**Kick-off: walking bulldog toy**

Our toy shops are asking for a character that moves, makes noise and sells at a pocket-money price. We will make a battery-powered toy bulldog in dark glasses. It walks forward on four legs, plays a tune and flashes lights behind its glasses. It is for children of three and over. We plan 200,000 a year, in three colour versions from one set of tools.

What it must do:

- Fit our shelf box: at most 185 mm long, 105 mm wide and 140 mm high.
- Weigh no more than 400 g with its cells.
- Run on 4.5 V from alkaline cells that any shop sells, draw at most 1.6 W while it walks and plays, and last three hours on a set.
- Walk at 30 mm/s or more on a smooth table.
- Offer off, tune with lights, and walking as separate settings.
- Survive a child: 100 N leaning on its back, 50 N pushing a paw, and legs held fast while it runs.
- Meet the toy safety standards: a drop of 850 mm, a pull of 70 N on whatever can be gripped, and a battery cover that opens only with a tool and keeps its fastener.

The factory cost should stay under 4.50 dollars without cells. At that price every extra operation and every bought part has to earn its place.

We have our own tool room, moulding halls for rigid and soft plastics, blow moulding, sewing, printing and spray lines, ultrasonic welding and hand assembly. Regular suppliers cover small motors, electronics, turned, pressed and headed metal, springs, die castings and packaging.

The designer's answer:

**What a child does to it**

Walking is the light duty. At about 344 g the dog weighs 3.4 N, and lifting that on a small crank takes under 10 mN m. With friction at the paws I allow 20 mN m. The child's hands set the strength: 100 N on the back, 50 N at a paw, 70 N on anything that sticks out. The drive must also cope with legs that can't move.

**Legs that lift as well as swing**

A leg on a fixed hip only swings, so its paw drags forward as hard as it pushes back, unless it has a ratchet foot. I hang each leg on a crank pin instead and let a slot in the thigh slide on a fixed post 12 mm above the crankshaft. With a throw of 2.5 mm the hip rises 5 mm, the leg swings 12 degrees each way, and the paw runs round a flat oval. Each leg is one rigid link, and the knee and heel pivots are ornament.

Diagonal legs step together. A front sole lies 42.6 mm under its pin, so the paw travels about 22 mm a half turn. At 75 turns a minute that is 56 mm/s without slip, and I expect about 40. The rear paws have soles nearly 28 mm long and reach inward, because only two paws carry the dog at a time.

The post and pin pay for the short lever. With the pin at its highest they are 9.5 mm apart, and 50 N at the paw puts 50 × 52.1 / 9.5 = 274 N on the pin and 224 N on the post. The post is 6.5 mm across, with its top cut flat, and is loaded about 2.75 mm from its root, which gives roughly 34 MPa in ABS. The 6 mm acetal crank pin sees about 52 MPa where it leaves its disc. Yield is about 40 MPa for ABS and 60 for acetal, but the sums leave out the notch at each root, which has no fillet. Both need one, and the peak stress worked out, before release.

**One motor, two shafts, and hands that hold the legs**

Two motors would need something else to keep the legs in step, and they cost more. One 130-size brushed motor drives both crankshafts. It gives about 0.7 mN m while running. A worm is compact, but at 30% efficiency and the same ratio it would leave 0.7 × 81 × 0.3 = 17 mN m, too little. A pinion on a crown gear and then spur gears pass about 60%, or 34 mN m. The steps are 8 to 25, twice 10 to 36, and 10 through an idler of 56 to 20, 81 to 1 in all. One central pinion drives an idler on each side, so the two output gears can't drift apart.

A paw pushed with its pin high puts 274 N × 2.5 mm = 0.69 N m on its shaft. At the output gear's 5 mm radius that would be 137 N on a tooth. So each output gear turns loose on its shaft, and a 6.3 N spring holds a vee in its face on a cross pin. I aim for slip at 40 mN m, which is 8 N at the teeth and about 4 N at a paw in mid-stride. The pin stands out on one side only, so the clutch catches in one place a turn and the legs fall back into step.

Both clutches slip at 80 mN m together, and on fresh cells the motor stalls at 85. On tired cells it can stall if a front and a rear leg are held at once, and a stalled motor heats up. So the sound board must cut the motor off when it draws over 0.3 A for three seconds on end, and keep it off until the switch has been set to off. That isn't in the model yet, whose notes name only a diode and a 0.5 A resettable fuse. Walking takes 0.2 A, and a slipping clutch 0.4 A for a moment once a turn, so neither sets it off. The motor's circuit lets 0.52 A through at 4.5 V, so a stall that stays under 0.3 A puts at most 0.3² × 4.5 / 0.52 = 0.8 W into the motor, all of it heat. Walking takes 0.9 W, of which 0.02 × 7.85 / 0.6 = 0.26 W leaves the motor as work. The cut-out will be a 0.2 ohm resistor, a comparator and a transistor in the motor's return; the sound chip counts the seconds and keeps the transistor off. It adds some cost, and its 0.25 ohm in a circuit of about 8 takes 3% off the stall torque, which would otherwise be 87 mN m.

The shafts are 4 mm steel. Each end has a 2.8 mm square with one corner cut off, and the two ends are half a turn apart. A crank can't go on wrongly, and an arrow on the gearbox shows where each clutch pin points.

**Where the cells go**

Three hours at about 0.33 A needs 1 Ah. AAA cells fall short at that current, and C cells would add well over 100 g. Three AA cells weigh 69 g and give about 2 Ah. Crosswise they don't fit: with contacts they need 56 mm, and the body is 52 mm wide inside the thigh recesses. They lie fore and aft in the belly instead, under the gearbox. The output gears reach below the tray's roof line, so they dip into hoods between the cells.

The door hooks in at the front and closes with one captive M2.5 screw in a steel nut. A rib under the gearbox lies 0.4 mm over the nut's post, so the screw can't push the nut into the body. Webs and ribs tie that post to the tray, because in a drop the cells land on the door.

**Colour without paint**

The body is two ABS halves with 2 mm walls, split along the spine. A top and bottom split would need slides for the thigh recesses, guide posts and crank bearings; this way they all lie in the draw. Five screws go in from the right.

The three colour versions and the price decide the rest of the outside. Muzzle, shoulder panels, glasses, nose, bell, ears and paws are separate mouldings, so a colour change is a change of pellets. Only the four hip caps are sprayed. Visor, muzzle, nose and panels are staked by their own pegs. Ears and tail are soft TPE, which bends in a fall. The visor is smoked PC with small prisms inside to spread the light of two LEDs.

The price also keeps bushes out of the drive. The shafts run in greased bores of the ABS gearbox. The gears are acetal, and those between motor and crankshafts turn on standard 2 × 20 pins. Five pins that all fitted closely in both halves would fight the moulding scatter, so only the central pin does. Each of the others is close in one half and has 0.15 mm of room in the other. The crankshafts are cold-headed, since their collar and squares would be slow to turn.

**Wires and assembly**

A three-position slide switch hangs under the sound board and comes out below the head. The speaker sits in notched ribs behind slots in the chest. Nine leads are soldered to their units beforehand and end in three plugs of 4, 2 and 3 ways, so none can be swapped. Forks on the gearbox keep the battery leads off the cranks.

The gearbox is built in its right half, closed, and given its cranks. It is then screwed to the battery tray, which already holds its contacts and nut. That chassis, speaker, board, tail and bell go into the left body half. The plugs go in, the face hangs on a peg, and the right half closes everything. The legs follow, each with its paw snapped on, one screw in the crank pin and a cap over it. Cells are changed through the door alone; the leg screws lie under snapped caps and aren't meant for the owner.

**Check against the brief**

- Size: met, 165 × 94 × 121 mm in a box of 185 × 105 × 140. The body rides a few millimetres higher as it walks.
- Mass: met, 344 g of 400 g.
- Supply and power: met for the supply, three AA cells. The power isn't shown: 4.5 V × 0.33 A = 1.5 W of 1.6 W rests on an estimated current, to be measured; if it runs over, the speaker's 12 ohm resistor must grow.
- Three hours: about six by calculation, to be tested.
- Speed: about 40 mm/s expected, to be tested on a smooth table, as is its balance on two paws.
- Three settings and three colours: provided for by the three-position switch and the separate mouldings. The sound board's own circuit isn't drawn yet.
- 100 N on the back: if one hip takes all of it, the overhung crank presses on the body wall with about 130 N, or 130 / (11.4 × 2) = 6 MPa. The whole load path is to be tested.
- 50 N at a paw: not shown until the notches above are worked out, then to be tested at post, crank pin and crank socket.
- Pull of 70 N: 2.2 MPa in the ear's tongue and 1.4 MPa in the tail's 8 mm neck, where the TPE breaks at 10. Their grip in the body, the hooks of caps and paws, the bell and the staked pieces are to be tested.
- Drop of 850 mm: to be tested. I estimate 45 to 48 MPa round the door's nut, against about 58 that ABS takes in a blow.
- Battery cover: met for the tool. The door holds the screw's thread by only 0.2 mm a side, so that it keeps its screw is to be tested.
- Held legs: to be tested. On fresh cells the margin is small, 80 mN m at the clutches against 85 at stall. On tired cells the motor can stall, and the cut-out has to stop it, once its circuit is drawn. It must be tried on such cells with the legs held, also to see that the sound board keeps working while a stall pulls their voltage down, and how warm the motor gets in a stall under 0.3 A, which isn't cut off; if too warm, that limit must come down.
- Cost: not costed. Every piece and operation must be added up against the 4.50 dollars before release. One motor, moulded bearings, headed shafts and coloured pellets serve it.

Two more points stay open. The clutch pin is held by its press fit alone; if it creeps in the test with held legs, its hole must be staked. The room round the gear pins brings the worst tooth contact ratio down to an estimated 1.05, so the gearbox needs a noise and wear test, and closer bores if it fails.

design.py (build123d, millimetres) builds the pieces and their assembly, and ends with product, the parts list, where each made piece names the folder of its shop programs. Its other words: bodies: what moves as one, the first standing still; joins: how the copies of a body hold; joints: a tree, each at 0 in the pose drawn; holds_by: the pair that keeps a setting, or hand, or load; flexible: thin and springy; stops: copies that meet at the end of a range; loops: pins that close a linkage; couples: gears, screws, belts and cables; cables: drawn only; order: each copy with the way it comes from, and how far; show: about six seconds of the product at work; along: threaded on before the wire is fixed; yearly: how many are made in a year; spec: the ratings, loads, sizes and flows of such a product; turn: leaves its place by turning; drives: what moves each axis; balances: it walks, flies, swims or balances. Part 1 of 3:

FILE: design.py
"""Walking toy bulldog with light and music: one motor, two crankshafts, four rigid legs."""
import math
from bisect import bisect
from functools import cache, partial
from itertools import accumulate

from build123d import *


# The dog looks toward -y, and +x is its left. Most pieces are drawn in the side frame:
# X runs to the tail, Y up, Z out to the dog's left, which is the way that their moulds open.
SIDE = Plane.YZ.location
WALL, LAP_T, LAP_H = 2, 0.9, 0.8  # shells, and the lip along their seam
DRAFT, LEAST_DRAFT = 0.7, 0.55  # ribs and posts; bores and faces that fit
SKIN_DRAFT = 1.5
LEAD_IN = 0.35  # chamfers on pins and in bores
FUNNEL, FUNNEL_L = 1.1, 1.4  # each side of the mouth of a slot that closes unseen
FOOT = 2  # a sculpted skin runs this far past its parting plane

# Torso. Rows: X, belly, back, half width, height of the widest line, fullness below and above
TORSO = [(-60, 50, 62, 6, 56, 2.2, 2.2), (-57, 45, 76, 17, 58, 2.3, 2.3), (-52, 35.5, 90, 26, 60, 2.5, 2.5), (-46, 28.5, 100, 32, 62, 2.9, 2.7),
         (-38, 24, 104, 34.5, 63, 3.5, 2.8), (-28, 22, 105, 35.5, 63, 4.4, 2.8), (-16, 22, 103.5, 35, 61, 4.6, 2.8), (-7, 22, 99, 33.5, 57, 4.6, 2.7),
         (6, 22, 89, 32, 52, 4.5, 2.7), (20, 22, 82, 31.5, 50, 4.5, 2.8), (31, 22, 76.8, 31, 49, 4.1, 2.7), (40, 25.7, 71.8, 28, 50, 2.9, 2.6),
         (46, 31.5, 66.5, 22.5, 50, 2.4, 2.4), (49.7, 38.5, 60.5, 14.5, 50, 2.2, 2.2), (51.4, 45, 55, 6, 50, 2.1, 2.1), (51.9, 48.5, 51.5, -0.5, 50, 2, 2)]
GROOVE_DEPTH = 0.6
GROOVES = [(1, [(-21.7, 108), (-21, 100.6), (-12, 93.6), (-15.3, 84)]), (1.6, [(8.2, 92), (4.8, 80), (2.2, 75.5), (2.2, 71)]),
           (1, [(19.3, 86), (18.3, 78.8), (22.8, 71.8), (22.9, 62)]), (1.3, [(43.8, 73), (41, 66), (36.5, 59)]), (1, [(35, 38.2), (42.5, 33.3), (50, 28.5)])]
DUMMY_SCREWS = [(-29.5, 90.4), (-1.3, 81.3), (13.3, 71.8), (33.8, 66.8)]
DUMMY_D = 4.8
# Two armour plates end in a round corner about a dummy screw: the screw, the radius, and the sunk gusset beyond it
PLATE_CORNERS = [(DUMMY_SCREWS[1], 4.4, [(-5.8, 78.5), (1.8, 72.3), (4.4, 79.8)]), (DUMMY_SCREWS[3], 4.6, [(32, 61), (36.9, 59.6), (39.5, 64.4)])]
JAW_LINE, JAW_W, JAW_DEPTH = [(-80, 62), (-71.5, 58.5), (-65.9, 57), (-60.3, 56.6), (-55, 56.8)], 0.5, 0.3  # the crease from the muzzle to the collar
DUMMY_VENTS = [(-36.5, 88, 110), (-34, 89, 110), (6.3, 75, 72), (8.8, 73.8, 72)]  # X, Y, slant
FLANK = 28  # floor of the recesses behind the thighs
FRONT_RECESS, FRONT_RECESS_R, REAR_RECESS_R = (-27.5, 43.5), 24, 22
WELLS = [(-13.5, 93, 3), (13, 77.3, 2), (45, 53.5, 3), (-41.5, 96.3, 4), (-71, 62.5, 14)]  # X, Y, and Z where the halves' posts meet
WELL_D, POST_D, PILOT_D, CLEAR_D, SCREW_SEAT = 4.7, 4.6, 1.75, 2.5, 2  # for 2.2 mm tapping screws

# Shoulder panel
PANEL_TOP = [(-46, 78.6), (-40, 82), (-33, 84.5), (-24, 85.6), (-15, 84.6), (-7, 80.8), (0, 74.6), (8, 67.6), (17, 59.5)]
PANEL_TIP, PANEL_FRONT, PANEL_NOTCH = 42, (-55, 63), (-53.2, 60.3)
PANEL_PROUD, PANEL_SWELL, PANEL_CREST = 0.9, 2.7, (-23, 72)
PANEL_LINE = [(-11, 63.3), (-0.6, 63.6), (3.5, 55.1), (12, 54.4)]
PANEL_SCREW = (3.4, 50)
PANEL_PEGS = [(-33, 75), (-12, 74), (5, 62)]
PEG_D, PEG_HEAD_D, PEG_HEAD_H = 2.4, 4, 0.9  # staked pegs

# Head. Its frame lies on the slanted seam: X to the left, Y up the seam, Z out through the nose
HEAD_AT, HEAD_TILT = (-68, 81.5), 23
HEAD = Location((0, *HEAD_AT), (90 - HEAD_TILT, 0, 0))
NAPE = Plane(Location((*HEAD_AT, 0), (0, 0, -HEAD_TILT)))  # in the side frame: X back from the seam, Y up the seam
SEAM = (0, -38.3, 40.7, 38, -8, 3, 2.3)
SKULL = [(-9, -38.3, 39.1, 37, -8, 3, 2.3), (-4, -38.3, 40.4, 37.9, -8, 3, 2.3), SEAM, (6, -37.3, 40.3, 37.4, -7, 3, 2.3), (12, -34.3, 39.1, 35.8, -5, 2.9, 2.3),
         (17, -30.3, 37.3, 33.6, -3, 2.8, 2.35), (21.5, -25, 34.5, 30.5, 0, 2.7, 2.4), (27, -15, 28, 23, 3, 2.5, 2.4)]
EAR_REST = [(36.4, 12), (36.1, 29.5), (32.5, 34.9), (28, 37.4), (22, 39), (17, 39.5), (14.5, 30)]  # the fin under each ear: Y, Z
EAR_REST_LINE = [(11.9, 10), (1.5, 40)]
COLLAR = [(14, -19, -2, 17, -11, 2.4, 2), (19, -25, -2, 23, -13, 2.4, 2), (21.5, -29, -2, 27, -13, 2.4, 2),
          (24.5, -30.5, -2, 29, -13, 2.4, 2), (27.5, -29.5, -2, 28.5, -13, 2.4, 2), (30, -25, -2, 25, -13, 2.4, 2)]
# Face. Rows: Y, height of the profile over the seam, fullness
FACE = [(-38.28, -0.6, 2.4), (-38.15, 2.5, 2.5), (-37.5, 6.5, 2.6), (-36, 12.3, 2.6), (-33, 18.8, 2.6),
        (-28.4, 24.8, 2.45), (-23, 29.2, 2.25), (-16, 32.2, 2), (-8, 33, 1.85),
        (0, 31.8, 1.85), (10, 29, 2), (20, 26, 2.05), (26, 23.9, 2.05), (31.2, 20.6, 2.05), (36.1, 15.3, 2.05), (39.3, 8.5, 2), (40.45, 2.5, 2), (40.65, -0.6, 2)]
LIP_Y, LIP_R, FOLD = -45.2, 41.5, 1.7  # the muzzle's upper edge is an arc; a fold of the cheek stands over it
CHIN = [(0, -23.2), (11.5, -30), (18, -42)]
MUZZLE_BED, JOWL = 1.2, 2.7
DIMPLES, DIMPLE_R, DIMPLE_DEPTH = [(11.2, -15.8), (6.7, -19), (15.7, -18.8), (11.2, -22.6)], 2.6, 0.6
MUZZLE_PEGS, MUZZLE_SEAT = [(-17, -14), (17, -14)], 22
NOSE, NOSE_TOP, NOSTRIL = [(0, -17.6), (10.4, -4.5), (0, -3.1)], 37.5, (3.2, -7.2)
NOSE_PEG, NOSE_SEAT = (0, -10), 27.5
VISOR = [(4.6, 10.8), (10.4, 0.8), (19, -1.6), (40, -0.6), (40, 18.4), (18, 20.2)]
VISOR_END, VISOR_PROUD, VISOR_BED = 11.3, 0.9, 0.6
VISOR_PEGS = [((0, 15.5), 23.5), ((-29.5, 9), 9), ((29.5, 9), 9)]  # at the bridge and at both ends, each with Z of its seat
EYE = [(3.2, 12.8), (5.8, 12.8), (11.8, 2.5), (19.2, 0.3), (28, 0.8), (26.2, 9), (26.2, 17.4), (18, 18.3), (3.2, 18.3)]  # the window behind each lens
PRISM, PRISM_H, PRISM_CURVE = (3, 2.4), 0.5, 36  # diamonds inside the visor spread the light: their pitch along its curve and upward, their height, that curve's radius
SPIGOT_L, SPIGOT_T, SPIGOT_PLAY, SPIGOT_GAP = 2.5, 1.5, 0.15, (-29, -13.5)  # the face's lip inside the head, broken at the cheek's screw post
LUG_X, LUG_T, LUG_BACK, LUG_PEG_D = 32.4, 1.5, 5, 3.6  # the face hangs on a peg of each body half

# Ear, seen along the way that it stands off the head. Rows: X, front and rear edge, height of the edges, camber, thickness
EAR_SLANT = 45
EAR = [(-13.8, -3, 18.3, 39.8, 3.1, 7.4), (-11.5, -5.1, 20, 42.1, 4.3, 7.4), (-8, -6.1, 21, 44.6, 5, 6.6),
       (-4, -5.5, 21.4, 46, 5, 5.4), (1, -3.8, 21.6, 46.4, 4.3, 4.5),
       (7.4, -0.9, 21.3, 45.3, 3.5, 4.2), (13.9, 3.5, 20.6, 42.2, 2.4, 4.2), (18, 7.2, 19.6, 39.6, 1.4, 4)]
EAR_ROOT, EAR_TIP = 1.8, 3.2  # how far its rounded ends run on
# Its tongue goes through a slot in the head, and a rigid key through the tongue behind the wall. 70 N is 2 MPa in the rubber beside the key
EAR_TONGUE, EAR_TONGUE_AT, EAR_TONGUE_END, EAR_SHOULDER = (6.7, 7.8), (-10, 10.4), 25, 1
EAR_KEY_T, EAR_KEY_H, EAR_KEY_Z = 2.6, 4.2, 30.8
EAR_KEY_HEAD, EAR_KEY_L = (3.4, 9.6), 10  # head and tip both bear on the wall, and the face's lip keeps the key in

# Tail and chest bell: where they leave the body, and at what angle
TAIL_AT, TAIL_ANGLE, TAIL_D, TAIL_STEM, TAIL_BEND = (46.7, 64.1), 32, 10, 1.9, 9.3
BELL_AT, BELL_ANGLE, BELL_D = (-51.9, 36.5), 213, 14.5
# Necks and flanges, trapped in the seam. 70 N is 1.4 MPa in the tail's neck, and 0.8 of shear in its flange
TAIL_NECK, TAIL_NECK_L, TAIL_FLANGE_D, TAIL_FLANGE_T = 8, 2.8, 15, 3.6
BELL_NECK, BELL_NECK_L, BELL_FLANGE_T = 10.5, 1.4, 1.4

# Walking gear
SHAFT_X, SHAFT_Y, SHAFT_D, SHAFT_HALF, JOURNAL_HALF = 29, 43.5, 4, 23.5, 11.1
SHAFT_SQUARE, SHAFT_KEY = 2.8, 1.3  # bears 50 N at one paw against the other; a corner is cut off, so that a crank fits one way only
THROW, GUIDE = 2.5, 12  # each hip rises 5 mm and swings 12 degrees each way
GUIDE_D, GUIDE_FLAT, GUIDE_TOP = 6.5, 0.7, 32.5  # a post that bears 50 N at the paw; its flat top leaves the slot 1 mm to spare
PHASE = 53  # the left front crank as it stands
CRANK_PIN_D, CRANK_PIN_TOP, CRANK_D, CRANK_HUB_D = 6, 36.6, 11.4, 7
PLAY = 0.2
CRANK_IN, CRANK_GRIP = 11.3, 5  # the hub's face with the shaft's end on the socket's floor, and the length that is pressed
CRANK_FLANGE_T = 1.5
CRANK_FLANGE_Z = FLANK - WALL - 0.3 - CRANK_FLANGE_T

# Legs, about their crank pins, as the left ones stand. Rows: Y, front edge, rear edge, thickness, the crest's X, fullness at the front and rear
LEG_IN, LEG_WALL, THIGH_R, THIGH_T = 29, 1.8, 18.8, 16.6
FRONT_LEG = [(0, -18.5, 18.3, THIGH_T, 0, 2.7, 2.7), (-8, -17.2, 18, 15.9, 0, 2.7, 2.7),
             (-15, -13.3, 17.8, 14.2, 1, 2.8, 2.6), (-21, -10.3, 17.3, 13.1, 1, 2.9, 2.5),
             (-27, -10.2, 14.6, 12.9, 0, 2.9, 2.6), (-33, -10.8, 8.6, 12.7, -1, 2.9, 2.8), (-37, -11, 4.6, 12.6, -3, 2.9, 2.8)]
REAR_LEG = [(0, -18.5, 16.6, THIGH_T, 0, 2.7, 2.7), (-7, -16.8, 16.1, 15.9, 0, 2.7, 2.7),
            (-12, -13.3, 15.8, 14.4, 1, 2.7, 2.4), (-17, -8.3, 17.4, 12.6, 3, 2.7, 2.2),
            (-21, -6, 17.3, 12, 3, 2.7, 2.2), (-26, -5.5, 14.5, 11.8, 3, 2.7, 2.4), (-31, -5, 10.6, 11.6, 3, 2.7, 2.6)]
LEGS = {"front": dict(rows=FRONT_LEG, knee=(12.8, -23.6), knee_top=41, ankle=(3, -36.4), slope=35, paw_at=34, cuff=(0.3, -5.6, 18.5, 16.5, 7), hollow=(27.5, -1.8, 1.8),
                      scoop=[(21, -8.6), (13.5, -9.2), (4, -24.5), (6.5, -30), (9, -30), (12, -25), (21, -13.5)],
                      ribs=[(1, (10.5, -19), (15.5, -10.5)), (1, (13.3, -18.5), (18.3, -10)), (2.4, (8, -16.3), (11.8, -22)), (1.6, (4.5, -21.7), (11, -23.2))]),
        "rear": dict(rows=REAR_LEG, knee=(12.6, -18.6), knee_top=40, ankle=(9.2, -30.2), slope=21, paw_at=32, cuff=(2, -7.3, 13.2, 17.5, 5), hollow=(25.6, 0.9, 2.9),
                     scoop=[(21, -5.6), (14.6, -6), (10.8, -11.8), (5.8, -14.6), (5.6, -20.5), (10.5, -28), (21, -28)],
                     ribs=[(1.3, (5, -16), (11, -17.8)), (2.2, (9, -11.6), (12.2, -17))])}
SCOOP_DEPTH, KNEE_D = 0.6, 7.5
BARREL_D, BARREL_OUT, BARREL_IN = 9, 42.4, 22  # the barrel across each heel
ANKLE_CUT = (-2.3, 2.8)  # where the leg's slanted end turns level, from the barrel's axis
TENON_FRONT, TENON_R, TENON_TOP = 7.6, 2.9, 37
PIVOT_D, PIVOT_H = 4.3, 1.2  # dummy pivots, moulded on knee and heel
PAW_HOOK_T, PAW_HOOK_W, PAW_BARB, MORTISE_WALL = 1.7, 7.5, 0.6, 1.3  # a hook ahead of the tenon catches under the mortise: 1.4% strain going in, 30 MPa under a pull of 70 N
# Paws, about their barrels; they stand level when their legs' slots are upright. Rows: height, toe, heel, half width, place of the widest line, fullness at toe and heel
PAWS = {"front": [(-6.2, -19.8, -5, 10.2, -13, 2.5, 1.8), (-5, -21.2, -2.8, 11.5, -13, 2.5, 1.8),
                  (-3, -22.4, 0, 12.5, -13, 2.5, 1.8), (0, -22.8, 0.8, 12.9, -13, 2.5, 1.8),
                  (2.7, -22.2, -2.5, 12.4, -13.5, 2.5, 1.8), (5, -20.3, -6.5, 10.6, -14, 2.4, 1.8),
                  (6.7, -17.6, -10, 7.2, -14, 2.3, 1.8), (7.3, -15, -12.5, 2.5, -14, 2, 1.8)],
        "rear": [(-11.1, -26, 1.7, 11.9, -15, 2.5, 2.7), (-5, -26.3, 2, 12.1, -15, 2.5, 2.7),
                 (0, -26.5, 2.2, 12.3, -15, 2.5, 2.6), (3, -25.3, -4, 11.3, -16, 2.4, 2.4),
                 (5.4, -23, -10, 9.3, -17, 2.3, 2.2), (7, -20.3, -14, 6, -17.5, 2.2, 2.1), (7.6, -18.3, -16.3, 2.2, -17.5, 2, 2)]}
TOE_AT, TOE_DEPTH = 4.6, 1.1
PAW_RIM, PAW_ROOF = 1.2, 2.2  # the paws are open underneath
CAP_D, CAP_SEAT, CAP_RIM, CAP_TOP, CAP_SPOKES, CAP_HEX = 20, 43.3, 44.4, 46.4, 6, 7.6
CAP_NOTCH = [(5.7, -1), (11, -2.7), (11, 2.7), (5.7, 1)]
HIP_WELL_D, HIP_FLOOR = 9, CRANK_PIN_TOP - 0.3  # the leg's screw lies under the cap
# Four hooks under the spokes hold the cap, and enter the leg in one position only; going in they bend 0.6 mm, at 1.2% strain; 70 N on the cap is 30 MPa
HOOK_ANGLES, HOOK_R, HOOK_T, HOOK_W, HOOK_L, HOOK_BARB, HOOK_TIP = (0, 180, 240, 300), 8.3, 1.7, 4, 12, 0.7, 1.8
HOOK_ROOM = 0.25  # between each barb and its catch, with the cap on its seat

# Gears, module 0.5: 8 to 25, twice 10 to 36, and 10 through an idler of 56 to 20, which is 81 to 1
MODULE, SHIFT, BACKLASH = 0.5, 0.15, 0.05
MOTOR_TEETH, CROWN_TEETH, PINION_TEETH, WHEEL_TEETH, IDLER_TEETH, OUTPUT_TEETH = 8, 25, 10, 36, 56, 20
WHEEL_T, PINION_T, LAST_T, LAST_Z, HUB_PROUD = 2, 4.4, 3.8, 7, 0.4
CROWN_BACK, CROWN_ROOT, CROWN_TIP, CROWN_TOP, CROWN_IN, CROWN_OUT = -4.1, -2.85, -1.75, 2.2, 6, 7.4
FIRST_Z, SECOND_Z = -0.9, 2.6
OUTPUT_T, OUTPUT_Z, OUTPUT_HUB_D, OUTPUT_HUB_L = 3, 6.8, 6, 2.8
IDLER_RISE, FIRST_ANGLE, CROWN_ANGLE = 13.07, 110, 165  # at this rise both output gears mesh with their shafts half a turn apart
PIN_D, PIN_L, PIN_Z, PIN_SPARE = 2, 20, -8, 0.7  # the holes take a pin that is 0.5 over its length
PIN_ROOM = 0.15
# Slip clutch on each crankshaft: a spring holds a vee in the loose output gear on a pin that stands out on one side. It lets go at 40 mN m
# (4 N at a paw, 20 MPa in the teeth), so held legs don't stall the motor, and catches in one place a turn, so the legs come back into step
CLUTCH_TORQUE = 0.04
CLUTCH_PIN_D, CLUTCH_PIN_L, CLUTCH_PIN_OUT, CLUTCH_LIFT = 1.5, 6, 4.2, 0.6
CLUTCH_HOLE = 1.48  # reamed: a press fit for the ISO 2338 m6 pin
CLUTCH_SPRING_D, CLUTCH_WIRE, CLUTCH_COILS, CLUTCH_FREE = 5.6, 0.6, 4.5, 11.4  # 6.3 N as fitted
SHAFT_COLLAR_D, SHAFT_COLLAR_T, SHAFT_COLLAR_Z = 6, 1, -6.2
CLUTCH_PIN_Z = OUTPUT_Z + OUTPUT_T / 2 + CLUTCH_PIN_D / 2 - CLUTCH_LIFT
CLUTCH_SPRING_L = OUTPUT_Z - OUTPUT_T / 2 - OUTPUT_HUB_L - SHAFT_COLLAR_Z
# Gearbox
CASE = [(-36.6, 40.3), (36.6, 40.3), (36.6, 58), (22, 72.9), (7.6, 72.9), (7.6, 79), (-1, 86.6),
        (-23, 86.6), (-26, 88.5), (-54.6, 88.5), (-54.6, 65.3), (-36.6, 65.3)]
CASE_WALL, CASE_LEFT, CASE_RIGHT = 1.3, 11, 9
CASE_SCREWS, CASE_PEGS, CASE_PEG_D, CASE_PEG_L = [(-34, 58), (34, 52), (-24.5, 84.2), (0, 43)], [(-42, 72), (12, 67)], 3, 5
TIMING_MARK = [(5.8, 0), (8.2, -1.2), (8.2, 1.2)]  # about each shaft: its clutch pin is laid in pointing at this arrow
CLIPS = {True: [(-34.7, SHAFT_Y, 90)], False: [(34.7, SHAFT_Y, 90), (5, 58, 0), (-27, 58, 0)]}  # on the left half or not: X, Y, the way of the lead
CLIP_D, CLIP_GAP, CLIP_H, LEAD_D = 1.6, 1, 3.6, 1.1  # forks that keep the battery's leads off the cranks
MOTOR_D, MOTOR_FLATS, MOTOR_L, MOTOR_CAP, MOTOR_BOSS_D, MOTOR_SHAFT_D, MOTOR_SHAFT_L, MOTOR_GAP = 20.1, 15.1, 25, 5, 6.1, 2, 9, 13  # 130 frame
MOTOR_TABS, MOTOR_PINION_L = 13.2, 5
# Battery bay for three IEC LR6 (AA) cells, 14.5 x 50.5 at most
CELL_D, CELL_L, CELL_PITCH, CELL_Z = 14.3, 50.3, 14.7, 31.6
BAY_X, BAY_Y, TRAY_WALL, TRAY_RIM, TRAY_TOP, TRAY_TAB = 22.2, 28, 1.2, 27, 40.3, 19.5
TAB_W, TAB_L, TAB_T, TAB_Y = 5, 3.4, 1.5, BAY_Y + 2  # four tabs carry the tray in the body's ribs
TRAY_LUG_W, TRAY_LUG_T, TRAY_LUG_H = 12, 1.5, 6.5  # the gearbox's lowest screw goes through it
CONTACT_T, CONTACT_W, CONTACT_H, CONTACT_R = 0.5, 12.6, 9.2, 0.8
TAG_AT, TAG_W, TAG_L, TAG_R, TAG_HOLE = 2.7, 2.4, 4.5, 0.5, 1  # solder tag, bent out through the tray's end
EYELET_D, EYELET_H = 4.05, 1  # a collar that is crimped in the spring's last turn
CONTACT_LIP = 0.7  # thinner than a cell's shortest nub, 1 mm
SPRING_D, SPRING_WIRE, SPRING_COILS, SPRING_FREE = 5, 0.5, 3, 8
SPRING_L = 2 * (BAY_Y - CONTACT_T) - CELL_L
BELLY, DOOR_X, DOOR_Y, DOOR_T, DOOR_SAG, DOOR_SCREW_Y, DOOR_LUG_W = 22, 19.2, 28.9, 1.4, 1.2, 33, 9  # the door passes between the rear paws
DOOR_SEAT = 1.4  # under the screw's head
# The door's screw is captive: its thread is driven once through the door's tight hole, in which its neck then turns freely. It runs in a steel nut
DOOR_SCREW_D, DOOR_SCREW_L, DOOR_NECK_D, DOOR_NECK_L, DOOR_HEAD_D, DOOR_HOLE = 2.5, 8, 1.8, 4.8, 5, 2.1
NUT_AF, NUT_T, NUT_Z, NUT_MOUTH = 5, 2, 30.8, 1.2
NUT_WEB_X, NUT_WEB_TOP = 3.3, 39.4  # two webs tie the nut's post to the tray's end wall
KEEPER_Y, KEEPER_GAP = DOOR_SCREW_Y + 1.4, 0.4  # a rib under the gearbox stands just over the nut's pocket, so that the screw can't push the nut out
RUMP_SLOPE = 15  # of the belly behind the door, which its lug follows
TONGUE_X, TONGUE_W, TONGUE_L, TONGUE_TOP = 9.5, 6, 2.2, 26.1
# Electrics
BOARD_L, BOARD_W, BOARD_T, BOARD_R, BOARD_X, BOARD_Y = 22, 32, 1.2, 1, -72, 55
BOARD_RIB, BOARD_NOTCH_R = -4, 1.2  # two ribs key into notches in its edges
BOARD_SLOT, RAIL_DEPTH = 1.45, 1  # for laminate to 1.32 thick; its rear edge runs in a rail
SWITCH_L, SWITCH_W, SWITCH_H, SWITCH_X, SWITCH_STEP, SWITCH_ROW = 14, 6.6, 4.5, -71, 2, 1.5
KNOB, KNOB_L, KNOB_SPARE = (4, 3), 8.8, 0.7  # the knob under the head, and what its slot has to spare at each end
LAMP_BOARD, LAMP_AT, LAMP_SCREW_X, LED_X = (44, 10), (8, 9.5), 4.5, 18
SPEAKER_D = 28  # outside diameter
SPEAKER_H = 5  # depth over all
SPEAKER_RIM = 2  # width of the gasket on the rim
SPEAKER_RIM_H = 0.6  # gasket thickness
SPEAKER_TRAY = 2.6  # basket depth, rim to floor
SPEAKER_FLOOR = 22  # diameter of the basket's floor
SPEAKER_CUP = 13.5  # magnet cup diameter
SPEAKER_VENT = 2.2  # vents in the floor
SPEAKER_AT, SPEAKER_ANGLE = (-44.3, 38.8), 216
LEAD_HOLE = 0.9
# JST PH sockets on top of the sound board, no two alike: the middle of the pins, and their number
SOCKETS = {"chassis": ((7.7, -7.5), 4), "speaker": ((7.7, 8.5), 2), "lamp": ((-8.2, 8), 3)}
PH_PITCH, PH_ENDS, PH_W, PH_H, PH_WALL, PH_FLOOR, PH_ROW, PH_MATED = 2, 1.9, 4.5, 6, 0.5, 1.4, 0.55, 8
PH_GRIP = 0.05  # a plug's friction lock
LAMP_PADS = {"right lamp": (-12.5, 0), "lamp return": (9.5, 0), "left lamp": (12.5, 0)}
VENTS, VENT_W, VENT_HALF = [-35, -38, -41], 1.5, 10


def polar(r, angle, about=(0, 0)):
    return about[0] + r * math.cos(math.radians(angle)), about[1] + r * math.sin(math.radians(angle))


def centres(a, b):
    return MODULE * (a + b) / 2


IDLER_X = SHAFT_X - math.sqrt(centres(IDLER_TEETH, OUTPUT_TEETH) ** 2 - IDLER_RISE**2)
IDLERS = [(-IDLER_X, SHAFT_Y + IDLER_RISE), (IDLER_X, SHAFT_Y + IDLER_RISE)]
SHAFTS = [(-SHAFT_X, SHAFT_Y), (SHAFT_X, SHAFT_Y)]
SECOND = (0, SHAFT_Y + IDLER_RISE + math.sqrt(centres(IDLER_TEETH, PINION_TEETH) ** 2 - IDLER_X**2))
FIRST = polar(centres(WHEEL_TEETH, PINION_TEETH), FIRST_ANGLE, SECOND)
CROWN = polar(centres(WHEEL_TEETH, PINION_TEETH), CROWN_ANGLE, FIRST)
MOTOR_X = CROWN[0] - MOTOR_GAP
ALONG_Y = Plane((0, 0, 0), (0, 1, 0), (0, 0, 1))  # rows run along Y, and across is -X
ALONG_Z = Plane((0, 0, 0), (0, 0, 1), (-1, 0, 0))  # rows run along Z, and across is Y
UP = (Align.CENTER, Align.CENTER, Align.MIN)
DOWN = (Align.CENTER, Align.CENTER, Align.MAX)


def swing(phase):
    """The angle of a leg's slot from upright, when its crank stands at phase."""
    x, y = polar(THROW, phase)
    return math.degrees(math.atan2(x, GUIDE - y))


# ---------------------------------------------------------------- sculpted skins
def even(rows, count):
    """Rows at even steps, on smooth curves that pass through the given ones and never overshoot them."""
    steps = [math.hypot(b[0] - a[0], max(abs(v - u) for u, v in zip(a[1:4], b[1:4]))) for a, b in zip(rows, rows[1:])]
    rates = [[(v - u) / h for u, v in zip(a, b)] for a, b, h in zip(rows, rows[1:], steps)]
    slopes = [rates[0], *([2 * p * q / (p + q) if p * q > 0 else 0 for p, q in zip(a, b)] for a, b in zip(rates, rates[1:])), rates[-1]]
    run, out = [0, *accumulate(steps)], []
    for i in range(count):
        s = i * run[-1] / (count - 1)
        k = min(bisect(run, s), len(steps)) - 1
        t, h = (s - run[k]) / steps[k], steps[k]
        out.append([(1 + 2 * t) * (1 - t) ** 2 * a + t * (1 - t) ** 2 * h * p + t * t * (3 - 2 * t) * b + t * t * (t - 1) * h * q
                    for a, b, p, q in zip(rows[k], rows[k + 1], slopes[k], slopes[k + 1])])
    return out


def inset(rows, depth, count):
    """The rows of the surface that lies depth under these (over them, if negative)."""
    fine, way, out = even(rows, 2000), math.copysign(1, depth), []
    first, last = rows[0][0], rows[-1][0]
    for row in even(rows, count):
        s = row[0] + 0.999 * depth * (first + last - 2 * row[0]) / (last - first)
        near = [(r, way * math.sqrt(depth**2 - (r[0] - s) ** 2)) for r in fine if abs(r[0] - s) < abs(depth)]
        inner, outer = (max, min) if depth > 0 else (min, max)
        low, high = inner(r[1] + d for r, d in near), outer(r[2] - d for r, d in near)
        out.append((s, low, high, outer(r[3] - d for r, d in near), low + (high - low) * (row[4] - row[1]) / (row[2] - row[1]), *row[5:]))
    return out


def arch(row, foot, swell, points):
    """Points on half a section, from one side of the parting over its crest to the other; swell(x, y, z) moves them outward."""
    s, low, high, top, crest, n_low, n_high = row
    fine = []
    for k in range(401):
        c, rise = math.cos(k * math.pi / 400), math.sin(k * math.pi / 400) * (k < 400)
        n, half = (n_high, high - crest) if c > 0 else (n_low, low - crest)
        slope = min(math.tan(math.radians(SKIN_DRAFT)) * (top + foot) / abs(half), 0.3) * bool(foot)
        fine.append(Vector(s, crest + half * (1 - slope * rise ** (2 / n)) * abs(c) ** (2 / n), (top + foot) * rise ** (2 / n) - foot))
    run = [0, *accumulate((b - a).length for a, b in zip(fine, fine[1:]))]
    out = []
    for k in range(points + 1):
        i = min(bisect(run, d := run[-1] * k / points), 400) - 1
        p = fine[i] + (fine[i + 1] - fine[i]) * ((d - run[i]) / (run[i + 1] - run[i]))
        normal = (fine[i + 1] - fine[i]).cross(Vector(1, 0, 0)).normalized() if 0 < k < points else Vector(0, 1 if k == 0 else -1, 0)
        out.append(p + normal * swell(*p) if swell else p)
    return out, [(b - a).normalized() * (run[-1] / points) for a, b in (fine[:2], fine[-2:])]


def skin(rows, depth=0.0, at=Plane.XY, swell=None, whole=False, points=16, count=28):
    """A smooth solid along X through rows: the half that stands on Z = -FOOT, or the whole. depth: how far under the surface."""
    wires = []
    for row in even(inset(rows, depth, count) if depth else rows, count):
        spots, ways = arch(row, 0 if whole else FOOT, swell, points)
        if whole:
            edge = Edge.make_spline(spots + [Vector(p.X, p.Y, -p.Z) for p in spots[-2:0:-1]], periodic=True, parameters=list(range(2 * points + 1)))
            wires.append(Wire([edge]))
        else:
            edge = Edge.make_spline(spots, ways, parameters=list(range(points + 1)), scale=False)
            wires.append(Wire([edge, Edge.make_line(spots[-1], spots[0])]))
    return Solid.make_loft([at * wire for wire in wires])


def ramp(t):
    """Rises smoothly from 0 to 1 as t does."""
    t = min(max(t, 0), 1)
    return t * t * (3 - 2 * t)


def spot(solid, x, y):
    """The place on top of a solid over x, y, with Z square to its surface."""
    point, normal = max(solid.find_intersection_points(Axis((x, y, 0), (0, 0, 1))), key=lambda hit: hit[0].Z)
    return Plane(point, z_dir=normal)


# ---------------------------------------------------------------- plain features
def block(x0, x1, y0, y1, z0, z1):
    return Solid.make_box(abs(x1 - x0), abs(y1 - y0), abs(z1 - z0), Plane((min(x0, x1), min(y0, y1), min(z0, z1))))


def post(at, d, z0, z1, draft=DRAFT):
    """A round post or core pin that is d across at z0 and widens toward z1."""
    plane = Plane((*tuple(at)[:2], z0), (1, 0, 0), (0, 0, z1 - z0))
    grow = abs(z1 - z0) * math.tan(math.radians(draft))
    return Solid.make_cone(d / 2, d / 2 + grow, abs(z1 - z0), plane) if draft else Solid.make_cylinder(d / 2, abs(z1 - z0), plane)


def pin(at, d, tip, root, draft=DRAFT):
    """A post with a lead-in at its tip."""
    solid = post(at, d, tip, root, draft)
    return solid.chamfer(LEAD_IN, None, solid.edges().sort_by_distance((*tuple(at)[:2], tip)).filter_by(GeomType.CIRCLE)[:1])


def mouth(at, d, face, way):
    """The lead-in of a bore that opens in a face; way: whether that face looks up (1) or down (-1)."""
    return post(at, d - 0.2, face - way * (LEAD_IN + 0.1), face + way * 0.1, 45)


def beside(points, gap, closed=False):
    """A line of points moved gap to its right, with mitred corners."""
    line = [Vector(p) for p in points]
    normals = [(b - a).normalized().cross(Vector(0, 0, 1)) for a, b in zip(line, line[1:] + line[:closed])]
    pairs = zip(normals[-1:] + normals[:-1], normals) if closed else zip(normals[:1] + normals, normals + normals[-1:])
    return [tuple(p + (a + b) * (gap / (1 + a.dot(b))))[:2] for p, (a, b) in zip(line, pairs)]


def prism(points, z0, z1, grow=0.0, draft=DRAFT):
    """An anticlockwise outline, grown all round, that stands at z0 and widens toward z1."""
    more = abs(z1 - z0) * math.tan(math.radians(draft))
    return Solid.make_loft([Wire.make_polygon([(*p, z) for p in beside(points, gap, True)]) for z, gap in ((z0, grow), (z1, grow + more))], ruled=True)


def rib(line, width, z0, z1, draft=DRAFT):
    """A rib, or the steel for a groove, along a line of points."""
    return prism(beside(line, width / 2) + beside(line, -width / 2)[::-1], z0, z1, draft=draft)


def funnel(x0, x1, y0, y1, start, floor):
    """The steel for a slot from y0 to y1 that runs along Z, with a flared mouth at start."""
    profile = [(y0 - FUNNEL, start - 1), (y1 + FUNNEL, start - 1), (y1 + FUNNEL, start), (y1, start + FUNNEL_L), (y1, floor), (y0, floor),
               (y0, start + FUNNEL_L), (y0 - FUNNEL, start)]
    wide = (floor - start - FUNNEL_L) * math.tan(math.radians(LEAST_DRAFT))
    corners = [(x0, y + math.copysign(wide, y - (y0 + y1) / 2) * (z < floor), z) for y, z in profile]
    return Solid.extrude(Face(Wire.make_polygon(corners)), (x1 - x0, 0, 0))


def flared(outline, grow, z0, z1):
    """A curved outline, grown all round, that stands at z0 and widens toward z1."""
    more = abs(z1 - z0) * math.tan(math.radians(LEAST_DRAFT))
    return Solid.make_loft([Pos(0, 0, z) * outline(gap).face().outer_wire() for z, gap in ((z0, grow), (z1, grow + more))], ruled=True)


def rounded(wide, long, corner, grow):
    with BuildSketch() as outline:
        RectangleRounded(wide + 2 * grow, long + 2 * grow, corner + grow)
    return outline.sketch


def dummy_screw(place):
    """A low dome with a cross in it, on a surface."""
    radius = 0.75 * DUMMY_D
    centre = place.origin - place.z_dir * math.sqrt(radius**2 - (DUMMY_D / 2) ** 2)
    x, y, z = place.origin + place.z_dir * 0.7
    with BuildPart() as cross:
        add([block(x - a, x + a, y - b, y + b, z - 2, z + 3) for a, b in ((1.4, 0.35), (0.35, 1.4))])
        with Locations(centre):
            Sphere(radius - 0.5, rotation=(90, 0, 0), mode=Mode.SUBTRACT)
    with BuildPart() as head:
        with Locations(Plane(centre, z_dir=place.z_dir)):
            Sphere(radius, arc_size1=28, align=None)
        add(cross.part, mode=Mode.SUBTRACT)
    return head.part


def peg(at, root, seat, staked):
    """A peg that points down from root through a seat: with its head melted over, or as moulded, with the same volume."""
    if staked:
        return [post(at, PEG_D, seat, root, LEAST_DRAFT), post(at, PEG_HEAD_D, seat, seat - PEG_HEAD_H, 0)]
    return [post(at, PEG_D, seat, root, LEAST_DRAFT), post(at, PEG_D, seat, seat - PEG_HEAD_H * (PEG_HEAD_D / PEG_D) ** 2, -LEAST_DRAFT)]


def handed(part, left):
    return part if left else part.mirror(Plane.XY)


# ---------------------------------------------------------------- body
@cache
def torso(depth=0.0):
    return skin(TORSO, depth, count=34)


@cache
def skull(depth=0.0):
    return skin(SKULL, depth, NAPE, count=14)


def collar(depth=0.0):
    return skin(COLLAR, depth, NAPE, points=12, count=14)


def recesses(depth=0.0):
    """The round hollows in which the thighs move, or the same depth further into the body."""
    x, y = FRONT_RECESS
    floor, top = FLANK - depth, 45
    with BuildPart() as hollows:
        with BuildSketch(Plane.XY.offset(floor)):
            with Locations((x, y - 15)):
                SlotCenterToCenter(30, 2 * (FRONT_RECESS_R + depth), rotation=90)
        extrude(amount=top - floor, taper=-2)
        add(post(SHAFTS[1], 2 * (REAR_RECESS_R + depth), floor, top, 2))
    return hollows.part.solids()


@cache
def body_form(depth=0.0):
    """Torso, back of the head and collar as one solid; with depth, the room inside."""
    with BuildPart() as form:
        add(torso(depth))
        add(recesses(depth), mode=Mode.SUBTRACT)
        add(skull(depth))
        add(collar(depth))
    return form.part


def panel_outline(grow):
    """The shoulder panel as seen from the side, before the thighs' recesses are cut from it."""
    with BuildSketch() as outline:
        with BuildLine():
            top = Spline(*beside(PANEL_TOP, -grow))
            Polyline(top @ 1, (20, PANEL_TIP - grow), (-20, PANEL_TIP - grow), (PANEL_FRONT[0] - grow, PANEL_FRONT[1] - 2), top @ 0)
        make_face()
    return outline.sketch


@cache
def panel_seats():
    """Z of the flat seat inside the body on which each of the panel's pegs is staked."""
    return [round(spot(torso(), *at).origin.Z - WALL - 1.2, 1) for at in PANEL_PEGS]


@cache
def body_skin():
    """The outside of the left body half, with its armour grooves, dummy screws, vents and the panel's bed."""
    heads = [spot(torso(), *at) for at in DUMMY_SCREWS]
    with BuildPart() as steel:
        add([rib(line, width - 0.3, -1, 36) for width, line in GROOVES])
        add(flared(panel_outline, 0.6, 24, 42))
        with BuildSketch(Plane.XY.offset(18)):
            for x, y, slant in DUMMY_VENTS:
                with Locations((x, y)):
                    SlotOverall(4.2, 1.7, rotation=slant)
        extrude(amount=20)
        add([post(at, DUMMY_D + 1.3, 18, 38) for at in DUMMY_SCREWS])
        add([prism([at, *gusset], 18, 38) - post(at, 2 * radius, 39, 17) for at, radius, gusset in PLATE_CORNERS])
        add(torso(GROOVE_DEPTH), mode=Mode.SUBTRACT)
    with BuildPart() as head:
        add(skull())
        add(rib(JAW_LINE, JAW_W, 20, 42) - skull(JAW_DEPTH), mode=Mode.SUBTRACT)
    with BuildPart() as fin:
        with BuildSketch(Plane.YZ):
            with BuildLine():
                edge = Spline(*EAR_REST[1:-1])
                Polyline(edge @ 1, EAR_REST[-1], (EAR_REST[-1][0], EAR_REST[0][1]), EAR_REST[0], edge @ 0)
            make_face()
        extrude(amount=15, dir=(1, 0, 0))
        add(rib(EAR_REST_LINE, 1.5, 42, 0), mode=Mode.INTERSECT)
    with BuildPart() as outside:
        add(torso())
        add(steel.part, mode=Mode.SUBTRACT)
        add([dummy_screw(place.offset(-0.4)) for place in heads])
        add(recesses(), mode=Mode.SUBTRACT)
        add(head.part)
        add(collar())
        add(NAPE * fin.part)
    return outside.part


def ear_place(left):
    """An ear's frame in the head's: Z stands off the head, X runs down the flap (up it, on the right), Y to the tail."""
    way = 1 if left else -1
    return Plane((0, 0, 0), (math.sin(math.radians(EAR_SLANT)), -way * math.cos(math.radians(EAR_SLANT)), 0),
                 (way * math.cos(math.radians(EAR_SLANT)), math.sin(math.radians(EAR_SLANT)), 0)).location


def ear_slot():
    """The slot for the left ear's tongue, in the side frame."""
    (x, y), (wide, long) = EAR_TONGUE_AT, (size / 2 + 0.18 for size in EAR_TONGUE)
    return SIDE.inverse() * HEAD * ear_place(True) * block(x - wide, x + wide, y - long, y + long, 32, 40.5)


def along(at, angle):
    """A plane at a point of the seam, with Z at that angle in the side view."""
    return Plane((*at, 0), (0, 0, 1), (*polar(1, angle), 0))

def seam_openings():
    """Half of each opening on the seam: the seats of tail and bell, knob, sound slots and battery door."""
    slot = KNOB[0] / 2 + SWITCH_STEP + KNOB_SPARE
    tail, bell = along(TAIL_AT, TAIL_ANGLE), along(BELL_AT, BELL_ANGLE)
    seats = [(tail, TAIL_D, -0.05, 2.5), (tail, TAIL_NECK, -TAIL_NECK_L - 0.5, TAIL_NECK_L + 1), (tail, TAIL_FLANGE_D, -TAIL_NECK_L - 0.95, 1),
             (bell, BELL_D, -0.05, 2.5), (bell, BELL_NECK, -2, 2.5), (bell, BELL_D, -BELL_NECK_L - 2.45, 2.5)]
    return [*(Solid.make_cylinder(d / 2 + 0.1, length, place.offset(z)) for place, d, z, length in seats),
            block(SWITCH_X - slot, SWITCH_X + slot, 42, 50, -3, KNOB[1] / 2 + 0.4),
            *(rib([(x, 20), (x, 30)], VENT_W, VENT_HALF, -3) for x in VENTS),
            rib([(-DOOR_Y - 0.2, 23), (DOOR_Y + 0.2, 23)], 7.8, DOOR_X + 0.2, -3, LEAST_DRAFT),
            rib([(DOOR_Y - 1, 23), (DOOR_SCREW_Y + DOOR_LUG_W / 2 + 0.2, 23)], 7.8, DOOR_LUG_W / 2 + 0.2, -3)]


def speaker_seat():
    """Three ribs, each with a flared notch for the speaker's rim."""
    speaker, r = along(SPEAKER_AT, SPEAKER_ANGLE), SPEAKER_D / 2
    with BuildPart() as notch:
        with BuildSketch(Plane.XZ):
            Polygon((0, -5), (r - 1.9, -5), (r - 1.9, -2.1), (r - 0.9, -1.22), (r + 0.1, -1.22), (r + 0.1, 0.12), (r - 0.9, 0.12), (r - 1.9, 1),
                    (r - 1.9, 11), (0, 11), align=None)
        revolve(axis=Axis.Z)
    with BuildPart() as ribs:
        add([rib([speaker.from_local_coords((0, across, z)) for z in (-3.3, 12)], 1.3, 7.5, 34) for across in (-9, 0, 9)])
        add(speaker * notch.part, mode=Mode.SUBTRACT)
    return ribs.part.solids()


def body_fittings():
    """What both halves carry inside: seats for gearbox, tray, board, speaker, tail, face and panel."""
    low, high = (BOARD_Y + (BOARD_T + way * BOARD_SLOT) / 2 for way in (-1, 1))
    front, rear, jaw = BOARD_X + BOARD_RIB, BOARD_X + BOARD_L / 2 + 0.1, FUNNEL + 0.8
    with BuildPart() as fittings:
        add([post(at, CASE_PEG_D + 2.8, CASE_LEFT + 0.1, 40) for at in CASE_PEGS])
        for way in (-1, 1):
            add(rib([(way * (BAY_Y + TRAY_WALL + 1), 20), (way * (BAY_Y + TRAY_WALL + 1), 32)], 1.3, TRAY_TAB - TAB_W, 32))
            add(funnel(way * BAY_Y, way * (BAY_Y + 4), TRAY_RIM - 0.05, TRAY_RIM + 1.6, TRAY_TAB - TAB_W, TRAY_TAB + 0.1), mode=Mode.SUBTRACT)
            add(rib([(way * BAY_Y, 20), (way * BAY_Y, TRAY_RIM - 0.2)], 1.4, DOOR_X + 0.6, 32))  # shuts the contacts in their slots
        add(rib([(front, 44), (front, high + jaw)], 1.2, BOARD_W / 2 - 3.6, 40))
        add(funnel(front - 2, front + 2, low, high, BOARD_W / 2 - 3.6, BOARD_W / 2 - BOARD_NOTCH_R + 0.3), mode=Mode.SUBTRACT)
        add(pin(NAPE.from_local_coords((LUG_BACK, 0, 0)), LUG_PEG_D, LUG_X - 1, 40))
        add([post(at, PEG_HEAD_D + 1, seat, 42, 2) for at, seat in zip(PANEL_PEGS, panel_seats())])
        add(rib([along(TAIL_AT, TAIL_ANGLE).from_local_coords((0, way * TAIL_FLANGE_D, 1.13 - TAIL_NECK_L)) for way in (-1, 1)], 2, 0, 25, LEAST_DRAFT))
    with BuildPart() as rail:
        add(prism(oblong(rear - RAIL_DEPTH, rear + 1, low - jaw, high + jaw), 1.5, 34, draft=LEAST_DRAFT))
        add(funnel(rear - 3, rear, low, high, 1.5, BOARD_W / 2 + 0.3), mode=Mode.SUBTRACT)
        add(rib([(rear + 0.75, 46), (rear + 0.75, high + jaw - 0.3)], 1.3, 1.5, 34, LEAST_DRAFT))
    return [*fittings.part.solids(), rail.part, *speaker_seat()]


def seam_lip(depth, z0, z1):
    """What lies more than depth inside the body's outline on the seam."""
    return extrude(Pos(0, 0, z0) * section(body_form(depth), Plane.XY), z1 - z0, dir=(0, 0, 1), mode=Mode.PRIVATE)


def well_pins(grow=0.0):
    """The screw wells of the right half, drawn as on the left."""
    return [post((x, y), WELL_D + 2 * grow, SCREW_SEAT - joint - grow, 42, LEAST_DRAFT) for x, y, joint in WELLS]


def body_half(left):
    with BuildPart() as room:
        add(body_form(WALL))
        add(body_fittings(), mode=Mode.SUBTRACT)
        add([post((x, y), POST_D, joint, 40, LEAST_DRAFT) if left else post((x, y), WELL_D + 2.2, 0.5, 40) for x, y, joint in WELLS], mode=Mode.SUBTRACT)
        if left:
            add([post((x, y), PILOT_D - 0.2, joint + 14, joint - 1, LEAST_DRAFT) for x, y, joint in WELLS])
        add([post(at, CASE_PEG_D - 0.05, 27, CASE_LEFT - 1, LEAST_DRAFT) for at in CASE_PEGS])
        add([mouth(at, CASE_PEG_D + 0.4, CASE_LEFT + 0.1, -1) for at in CASE_PEGS])
        add(block(-BAY_Y - TRAY_WALL - 0.2, BAY_Y + TRAY_WALL + 0.2, TRAY_RIM - 0.05, TRAY_TOP, -1, BAY_X + TRAY_WALL + 0.2))
    lip = seam_lip(WALL - LAP_T, -LAP_H, 0.3) if left else seam_lip(WALL - LAP_T - 0.1, -1, LAP_H + 0.1)
    with BuildPart() as half:
        add(body_skin())
        add(block(-DOOR_Y - 2.4, -DOOR_Y, BELLY, BELLY + 0.8, -1, 2))  # a flat for the gate, level with the door
        split(bisect_by=Plane.XY)
        add(lip, mode=Mode.ADD if left else Mode.SUBTRACT)
        add(room.part, mode=Mode.SUBTRACT)
        add(NAPE * prism([(0, -80), (150, -80), (150, 80), (0, 80)], 60, -1, -60 * math.tan(math.radians(LEAST_DRAFT)), LEAST_DRAFT), mode=Mode.INTERSECT)
        for x, y in SHAFTS:  # guide posts and the cranks' bearings
            add(pin((x, y + GUIDE), GUIDE_D, GUIDE_TOP, FLANK - 0.5) & rib([(x, y), (x, y + GUIDE + GUIDE_FLAT)], 2 * GUIDE_D, GUIDE_TOP + 1, FLANK - 1))
        add([post(at, CRANK_D + 2 * PLAY, FLANK - 3, FLANK + 1, 0) for at in SHAFTS], mode=Mode.SUBTRACT)
        add([mouth(at, CRANK_D + 2 * PLAY, FLANK - WALL, -1) for at in SHAFTS], mode=Mode.SUBTRACT)
        add([post(at, PEG_D + 0.06, seat - 1, 42, LEAST_DRAFT) for at, seat in zip(PANEL_PEGS, panel_seats())], mode=Mode.SUBTRACT)
        add([*seam_openings(), ear_slot()], mode=Mode.SUBTRACT)
        if not left:
            add([post((x, y), WELL_D + 2.1 - 0.025 * joint, -joint, 1.5) for x, y, joint in WELLS])
            add(well_pins(), mode=Mode.SUBTRACT)
            add([post((x, y), CLEAR_D, -joint - 1, 3 - joint, 0) for x, y, joint in WELLS], mode=Mode.SUBTRACT)
    return handed(half.part, left)


def make_left_body():
    return body_half(True)


def make_right_body():
    return body_half(False)


@cache
def panel_form(depth=0.0):
    """The panel's polished outside, which swells over the front thigh."""
    swell = lambda x, y, z: PANEL_SWELL * math.exp(-(((x - PANEL_CREST[0]) / 24) ** 2) - ((y - PANEL_CREST[1]) / 11) ** 2)
    return skin(TORSO, depth - PANEL_PROUD, swell=swell, points=24, count=34)


@cache
def shoulder_panel(staked=True):
    x, y = FRONT_RECESS
    with BuildPart() as line:
        add(rib(PANEL_LINE, 0.7, 30, 42))
        add(panel_form(0.35), mode=Mode.SUBTRACT)
    with BuildPart() as panel:
        add(flared(panel_outline, -0.1, 44, 24))
        add(panel_form(), mode=Mode.INTERSECT)
        add(torso(GROOVE_DEPTH - 0.1), mode=Mode.SUBTRACT)
        add([*recesses(0.1), post((x, y), 2 * FRONT_RECESS_R - 1, 35, 44, 35)], mode=Mode.SUBTRACT)
        add(skull(-0.2), mode=Mode.SUBTRACT)
        add(post(PANEL_NOTCH, 9, 23, 44), mode=Mode.SUBTRACT)  # clears the collar
        add(line.part, mode=Mode.SUBTRACT)
        add(dummy_screw(spot(panel_form(), *PANEL_SCREW).offset(-0.1)))
        for at, seat in zip(PANEL_PEGS, panel_seats()):
            add(peg(at, seat + WALL + 1.5, seat, staked))
    return panel.part


def make_left_panel(staked=True):
    return handed(shoulder_panel(staked), True)


def make_right_panel(staked=True):
    return handed(shoulder_panel(staked), False)


def make_tail():
    bend = 90 - TAIL_ANGLE
    with BuildPart() as tail:
        with BuildSketch(Plane.YZ.offset(TAIL_STEM)):
            Circle(TAIL_D / 2)
        revolve(axis=Axis((TAIL_STEM, TAIL_BEND, 0), (0, 0, 1)), revolution_arc=bend)
        with Locations(Plane((*polar(TAIL_BEND, bend - 90, (TAIL_STEM, TAIL_BEND)), 0), (0, 0, 1), (*polar(1, bend), 0))):
            Sphere(TAIL_D / 2, arc_size1=0, align=None)
        with Locations(Plane.YZ):
            Cylinder(TAIL_D / 2, TAIL_STEM, align=UP)
            Cylinder(TAIL_NECK / 2, TAIL_NECK_L, align=DOWN)
        with Locations(Plane.YZ.offset(-TAIL_NECK_L)):
            Cylinder(TAIL_FLANGE_D / 2, TAIL_FLANGE_T, align=DOWN)
        with Locations(Location(TAIL_AT, TAIL_ANGLE).inverse() * Pos(*WELLS[2][:2])):  # the flange nests against the rump's screw post
            Cylinder(WELL_D / 2 + 1.4, 2 * TAIL_FLANGE_D, mode=Mode.SUBTRACT)
    return tail.part


def bell_hollow():
    with BuildPart() as hollow:
        with BuildSketch():
            with BuildLine():
                Polyline((1, BELL_NECK / 2 - 1.4), (-25, BELL_NECK / 2 - 1), (-25, 0), (BELL_D / 2 - 2, 0))
                RadiusArc((BELL_D / 2 - 2, 0), (1, BELL_NECK / 2 - 1.4), -4.4)
            make_face()
        revolve(axis=Axis.X)
    return hollow.part


def make_bell():
    r, neck, back = BELL_D / 2, BELL_NECK / 2, -BELL_NECK_L - BELL_FLANGE_T
    with BuildPart() as bell:
        with BuildSketch():
            with BuildLine():
                root = Polyline((r + 0.1, 0), (back - 0.3, 0), (back, r - 0.5), (-BELL_NECK_L - 0.1, r - 0.5), (-BELL_NECK_L, neck), (0, neck), (0.1, r))
                RadiusArc(root @ 1, root @ 0, r)
            make_face()
        revolve(axis=Axis.X)
        add(bell_hollow(), mode=Mode.SUBTRACT)
    return bell.part


# ---------------------------------------------------------------- head
def face_rows(chin=0.0):
    """The face's rows, each as wide as the seam; chin lifts the lower ones."""
    _, low, high, half, crest, n_low, n_high = SEAM
    rows = []
    for y, top, n in FACE:
        m, t = (n_high, (y - crest) / (high - crest)) if y > crest else (n_low, (y - crest) / (low - crest))
        wide = (half + FOOT) * (1 - t**m) ** (1 / m) - FOOT * ramp((1 - t) * 60)
        rows.append((y + chin * ramp(-y / 38), -wide, wide, top, 0, n, n))
    return rows


def over_lip(x, y):
    """How far a place of the face lies outside the muzzle's upper edge."""
    return math.hypot(x, y - LIP_Y) - LIP_R


def cheek(y, x, z):
    return FOLD * math.exp(-(((over_lip(x, y) - 0.5) / 3.5) ** 2)) * ramp(z / 10)


def jowl(y, x, z):
    under_chin = ramp((y - CHIN[0][1] + 2 + 0.07 * x * x) / 8)
    return cheek(y, x, z) + JOWL * ramp(-over_lip(x, y) / 7) * under_chin * ramp((abs(x) + 4) / 13) * ramp(z / 22)


@cache
def face_form(depth=0.0, swell=cheek):
    return skin(face_rows(), depth, ALONG_Y, swell, points=24, count=36)


@cache
def face_room(depth=WALL - 0.1):
    """The wall is thicker under the muzzle's bed."""
    bed = lambda y, x, z: 0.5 * cheek(y, x, z) * ramp(over_lip(x, y) / 3) - MUZZLE_BED * ramp(1 - over_lip(x, y) / 6) * ramp((y + 36) / 5)
    return skin(face_rows(MUZZLE_BED), depth, ALONG_Y, bed, count=30)


def nose_outline(grow):
    tip, corner, top = NOSE
    with BuildSketch() as outline:
        Polygon(*beside([tip, corner, top, (-corner[0], corner[1])], grow, True), align=None)
        fillet(outline.vertices().sort_by(Axis.Y)[:3], 2.2 + grow)
        fillet(outline.vertices().sort_by(Axis.Y)[-1], 20)
    return outline.sketch


def muzzle_outline(grow):
    with BuildSketch() as outline:
        with Locations((0, LIP_Y)):
            Circle(LIP_R + grow)
        with BuildLine():
            for way in (-1, 1):
                ThreePointArc(*[(way * x, y - 1.3 * grow) for x, y in CHIN])
            x, y = CHIN[-1]
            Polyline((-x, y - 1.3 * grow), (-50, y), (-50, -90), (50, -90), (50, y), (x, y - 1.3 * grow))
        make_face(mode=Mode.SUBTRACT)
    return outline.sketch


def visor_outline(grow):
    with BuildSketch() as outline:
        Polygon(*beside(VISOR + [(-x, y) for x, y in VISOR[::-1]], grow, True), align=None)
        fillet([v for v in outline.vertices() if abs(v.X) < 12], 3.5)
        fillet([v for v in outline.vertices() if 17 < abs(v.X) < 20], 25)
    return outline.sketch


def visor_shape(grow):
    """The visor as seen from the front, with its ends rounded as seen from the side."""
    with BuildPart() as shape:
        add(flared(visor_outline, grow - 0.15, 10, 39))
        with BuildSketch(Plane.YZ) as ends:
            Polygon(*beside([(1.2, VISOR_END + 1), (17.4, VISOR_END), (23, 40), (-7, 40)], grow, True), align=None)
            fillet(ends.vertices().sort_by(Axis.Y)[:2], 6)
        extrude(amount=45, both=True, mode=Mode.INTERSECT)
    return shape.part


def behind_face():
    """What lies behind the face's seam, which has the draft of the two body halves."""
    drop = 90 * math.tan(math.radians(LEAST_DRAFT))
    with BuildPart() as behind:
        with BuildSketch(Plane.XZ):
            Polygon((0, 0), (-90, -drop), (-90, -60), (90, -60), (90, -drop), align=None)
        extrude(amount=90, both=True)
    return behind.part


def eye_outline(grow):
    with BuildSketch() as outline:
        Polygon(*beside(EYE, grow, True), align=None)
    return outline.sketch


def eye_windows():
    window = flared(eye_outline, 0, 33, 11)
    return [window, window.mirror(Plane.YZ)]


def face_seats():
    return [*((at, MUZZLE_SEAT) for at in MUZZLE_PEGS), (NOSE_PEG, NOSE_SEAT), *VISOR_PEGS]


def inside_seam(*levels):
    """A solid through outlines that lie inside the head's seam: each level is a depth under the skin, and its Z."""
    s, low, high, half, *rest = SEAM
    wires = []
    for depth, z in levels:
        left = [(p.Z, p.Y, z) for p in arch((s, low + depth, high - depth, half - depth, *rest), FOOT, None, 24)[0][1:-1]]
        wires.append(Wire([Edge.make_spline(left + [(-x, y, z) for x, y, _ in left[::-1]], periodic=True, parameters=list(range(2 * len(left) + 1)))]))
    return Solid.make_loft(wires, ruled=True)


def lug_pins(length=4):
    """The holes in the face's two lugs."""
    return [Solid.make_cylinder(LUG_PEG_D / 2 + 0.1, length, Plane((way * (LUG_X - 1), 0, -LUG_BACK), z_dir=(way, 0, 0))) for way in (1, -1)]


def make_face_shell():
    with BuildPart() as muzzle_bed:
        add([flared(muzzle_outline, -0.1, -1, 41), flared(nose_outline, 0.1, NOSE_SEAT, 41)])
        add(face_form(MUZZLE_BED), mode=Mode.SUBTRACT)
    with BuildPart() as visor_bed:
        add(visor_shape(0.3))
        add(face_form(VISOR_BED), mode=Mode.SUBTRACT)
    lamp_y, lamp_z = LAMP_AT
    outer = WALL + SPIGOT_PLAY
    throat = inside_seam((outer + SPIGOT_T, -SPIGOT_L - 1), (outer + SPIGOT_T + 0.5, 36))
    with BuildPart() as spigot:
        add(inside_seam((outer + 0.5, -SPIGOT_L), (outer - 0.1, 0.5)))
        add(block(-50, 50, *SPIGOT_GAP, -5, 5), mode=Mode.SUBTRACT)
    with BuildPart() as room:  # seats, posts and lugs
        add(face_room())
        add(block(-50, 50, -50, 50, -5, -0.5))
        add(throat, mode=Mode.INTERSECT)
        add([post(at, PEG_HEAD_D + 1, seat, 36, 2) for at, seat in face_seats()], mode=Mode.SUBTRACT)
        for way in (-1, 1):
            add(post((way * LAMP_SCREW_X, lamp_y), POST_D - 0.2, lamp_z + BOARD_T, 36), mode=Mode.SUBTRACT)
            add(post((way * LAMP_SCREW_X, lamp_y), PILOT_D - 0.2, lamp_z + 16, lamp_z, LEAST_DRAFT))
            add(rib([(way * (LUG_X + 3), -4), (way * (LUG_X + 3), 4)], 6, -6, 24), mode=Mode.SUBTRACT)
    with BuildPart() as face:
        add(face_form())
        add([muzzle_bed.part, visor_bed.part], mode=Mode.SUBTRACT)
        add(behind_face(), mode=Mode.SUBTRACT)
        add(spigot.part)
        add(room.part, mode=Mode.SUBTRACT)
        for way in (-1, 1):
            add(rib([(way * (LUG_X + LUG_T / 2 + 0.1), -3.7), (way * (LUG_X + LUG_T / 2 + 0.1), 3.7)], LUG_T - 0.1, -LUG_BACK - 3.5, 0.5))
        add(lug_pins(), mode=Mode.SUBTRACT)
        add([post(at, PEG_D + 0.06, seat - 1, 40, LEAST_DRAFT) for at, seat in face_seats()], mode=Mode.SUBTRACT)
        add(eye_windows(), mode=Mode.SUBTRACT)
    return face.part


def prisms():
    """Low pyramids in staggered rows on the inside of the visor, wherever it lies over a window."""
    (wide, high), inner, window, out = PRISM, face_form(VISOR_BED - 0.1), eye_outline(-1.3).face(), []
    base = Face(Wire.make_polygon([(0.47 * wide * a, 0.47 * high * b, 0.1) for a, b in ((1, 0), (0, 1), (-1, 0), (0, -1))]))
    pyramid = Solid.make_loft([base.outer_wire(), Vertex(0, 0, -PRISM_H)], ruled=True)
    for row in range(16):
        for column in range(11):
            x, y = PRISM_CURVE * math.sin((column + row % 2 / 2) * wide / PRISM_CURVE), row * high / 2
            if window.is_inside((x, y, 0)):
                place = spot(inner, x, y)
                out.append(Plane(place.origin, Vector(0, 1, 0).cross(place.z_dir), place.z_dir) * pyramid)
    return out + [solid.mirror(Plane.YZ) for solid in out]


def make_visor(staked=True):
    with BuildPart() as visor:
        add(visor_shape(0))
        add(face_form(-VISOR_PROUD), mode=Mode.INTERSECT)
        add(face_form(VISOR_BED - 0.1), mode=Mode.SUBTRACT)
        for at, seat in VISOR_PEGS:
            add(peg(at, 36, seat, staked)[0] & face_form(VISOR_BED - 0.6))
            add(peg(at, 36, seat, staked)[1])
        add(prisms())
    return visor.part


def muzzle_form(depth=0.0):
    return face_form(depth - 0.2, jowl)
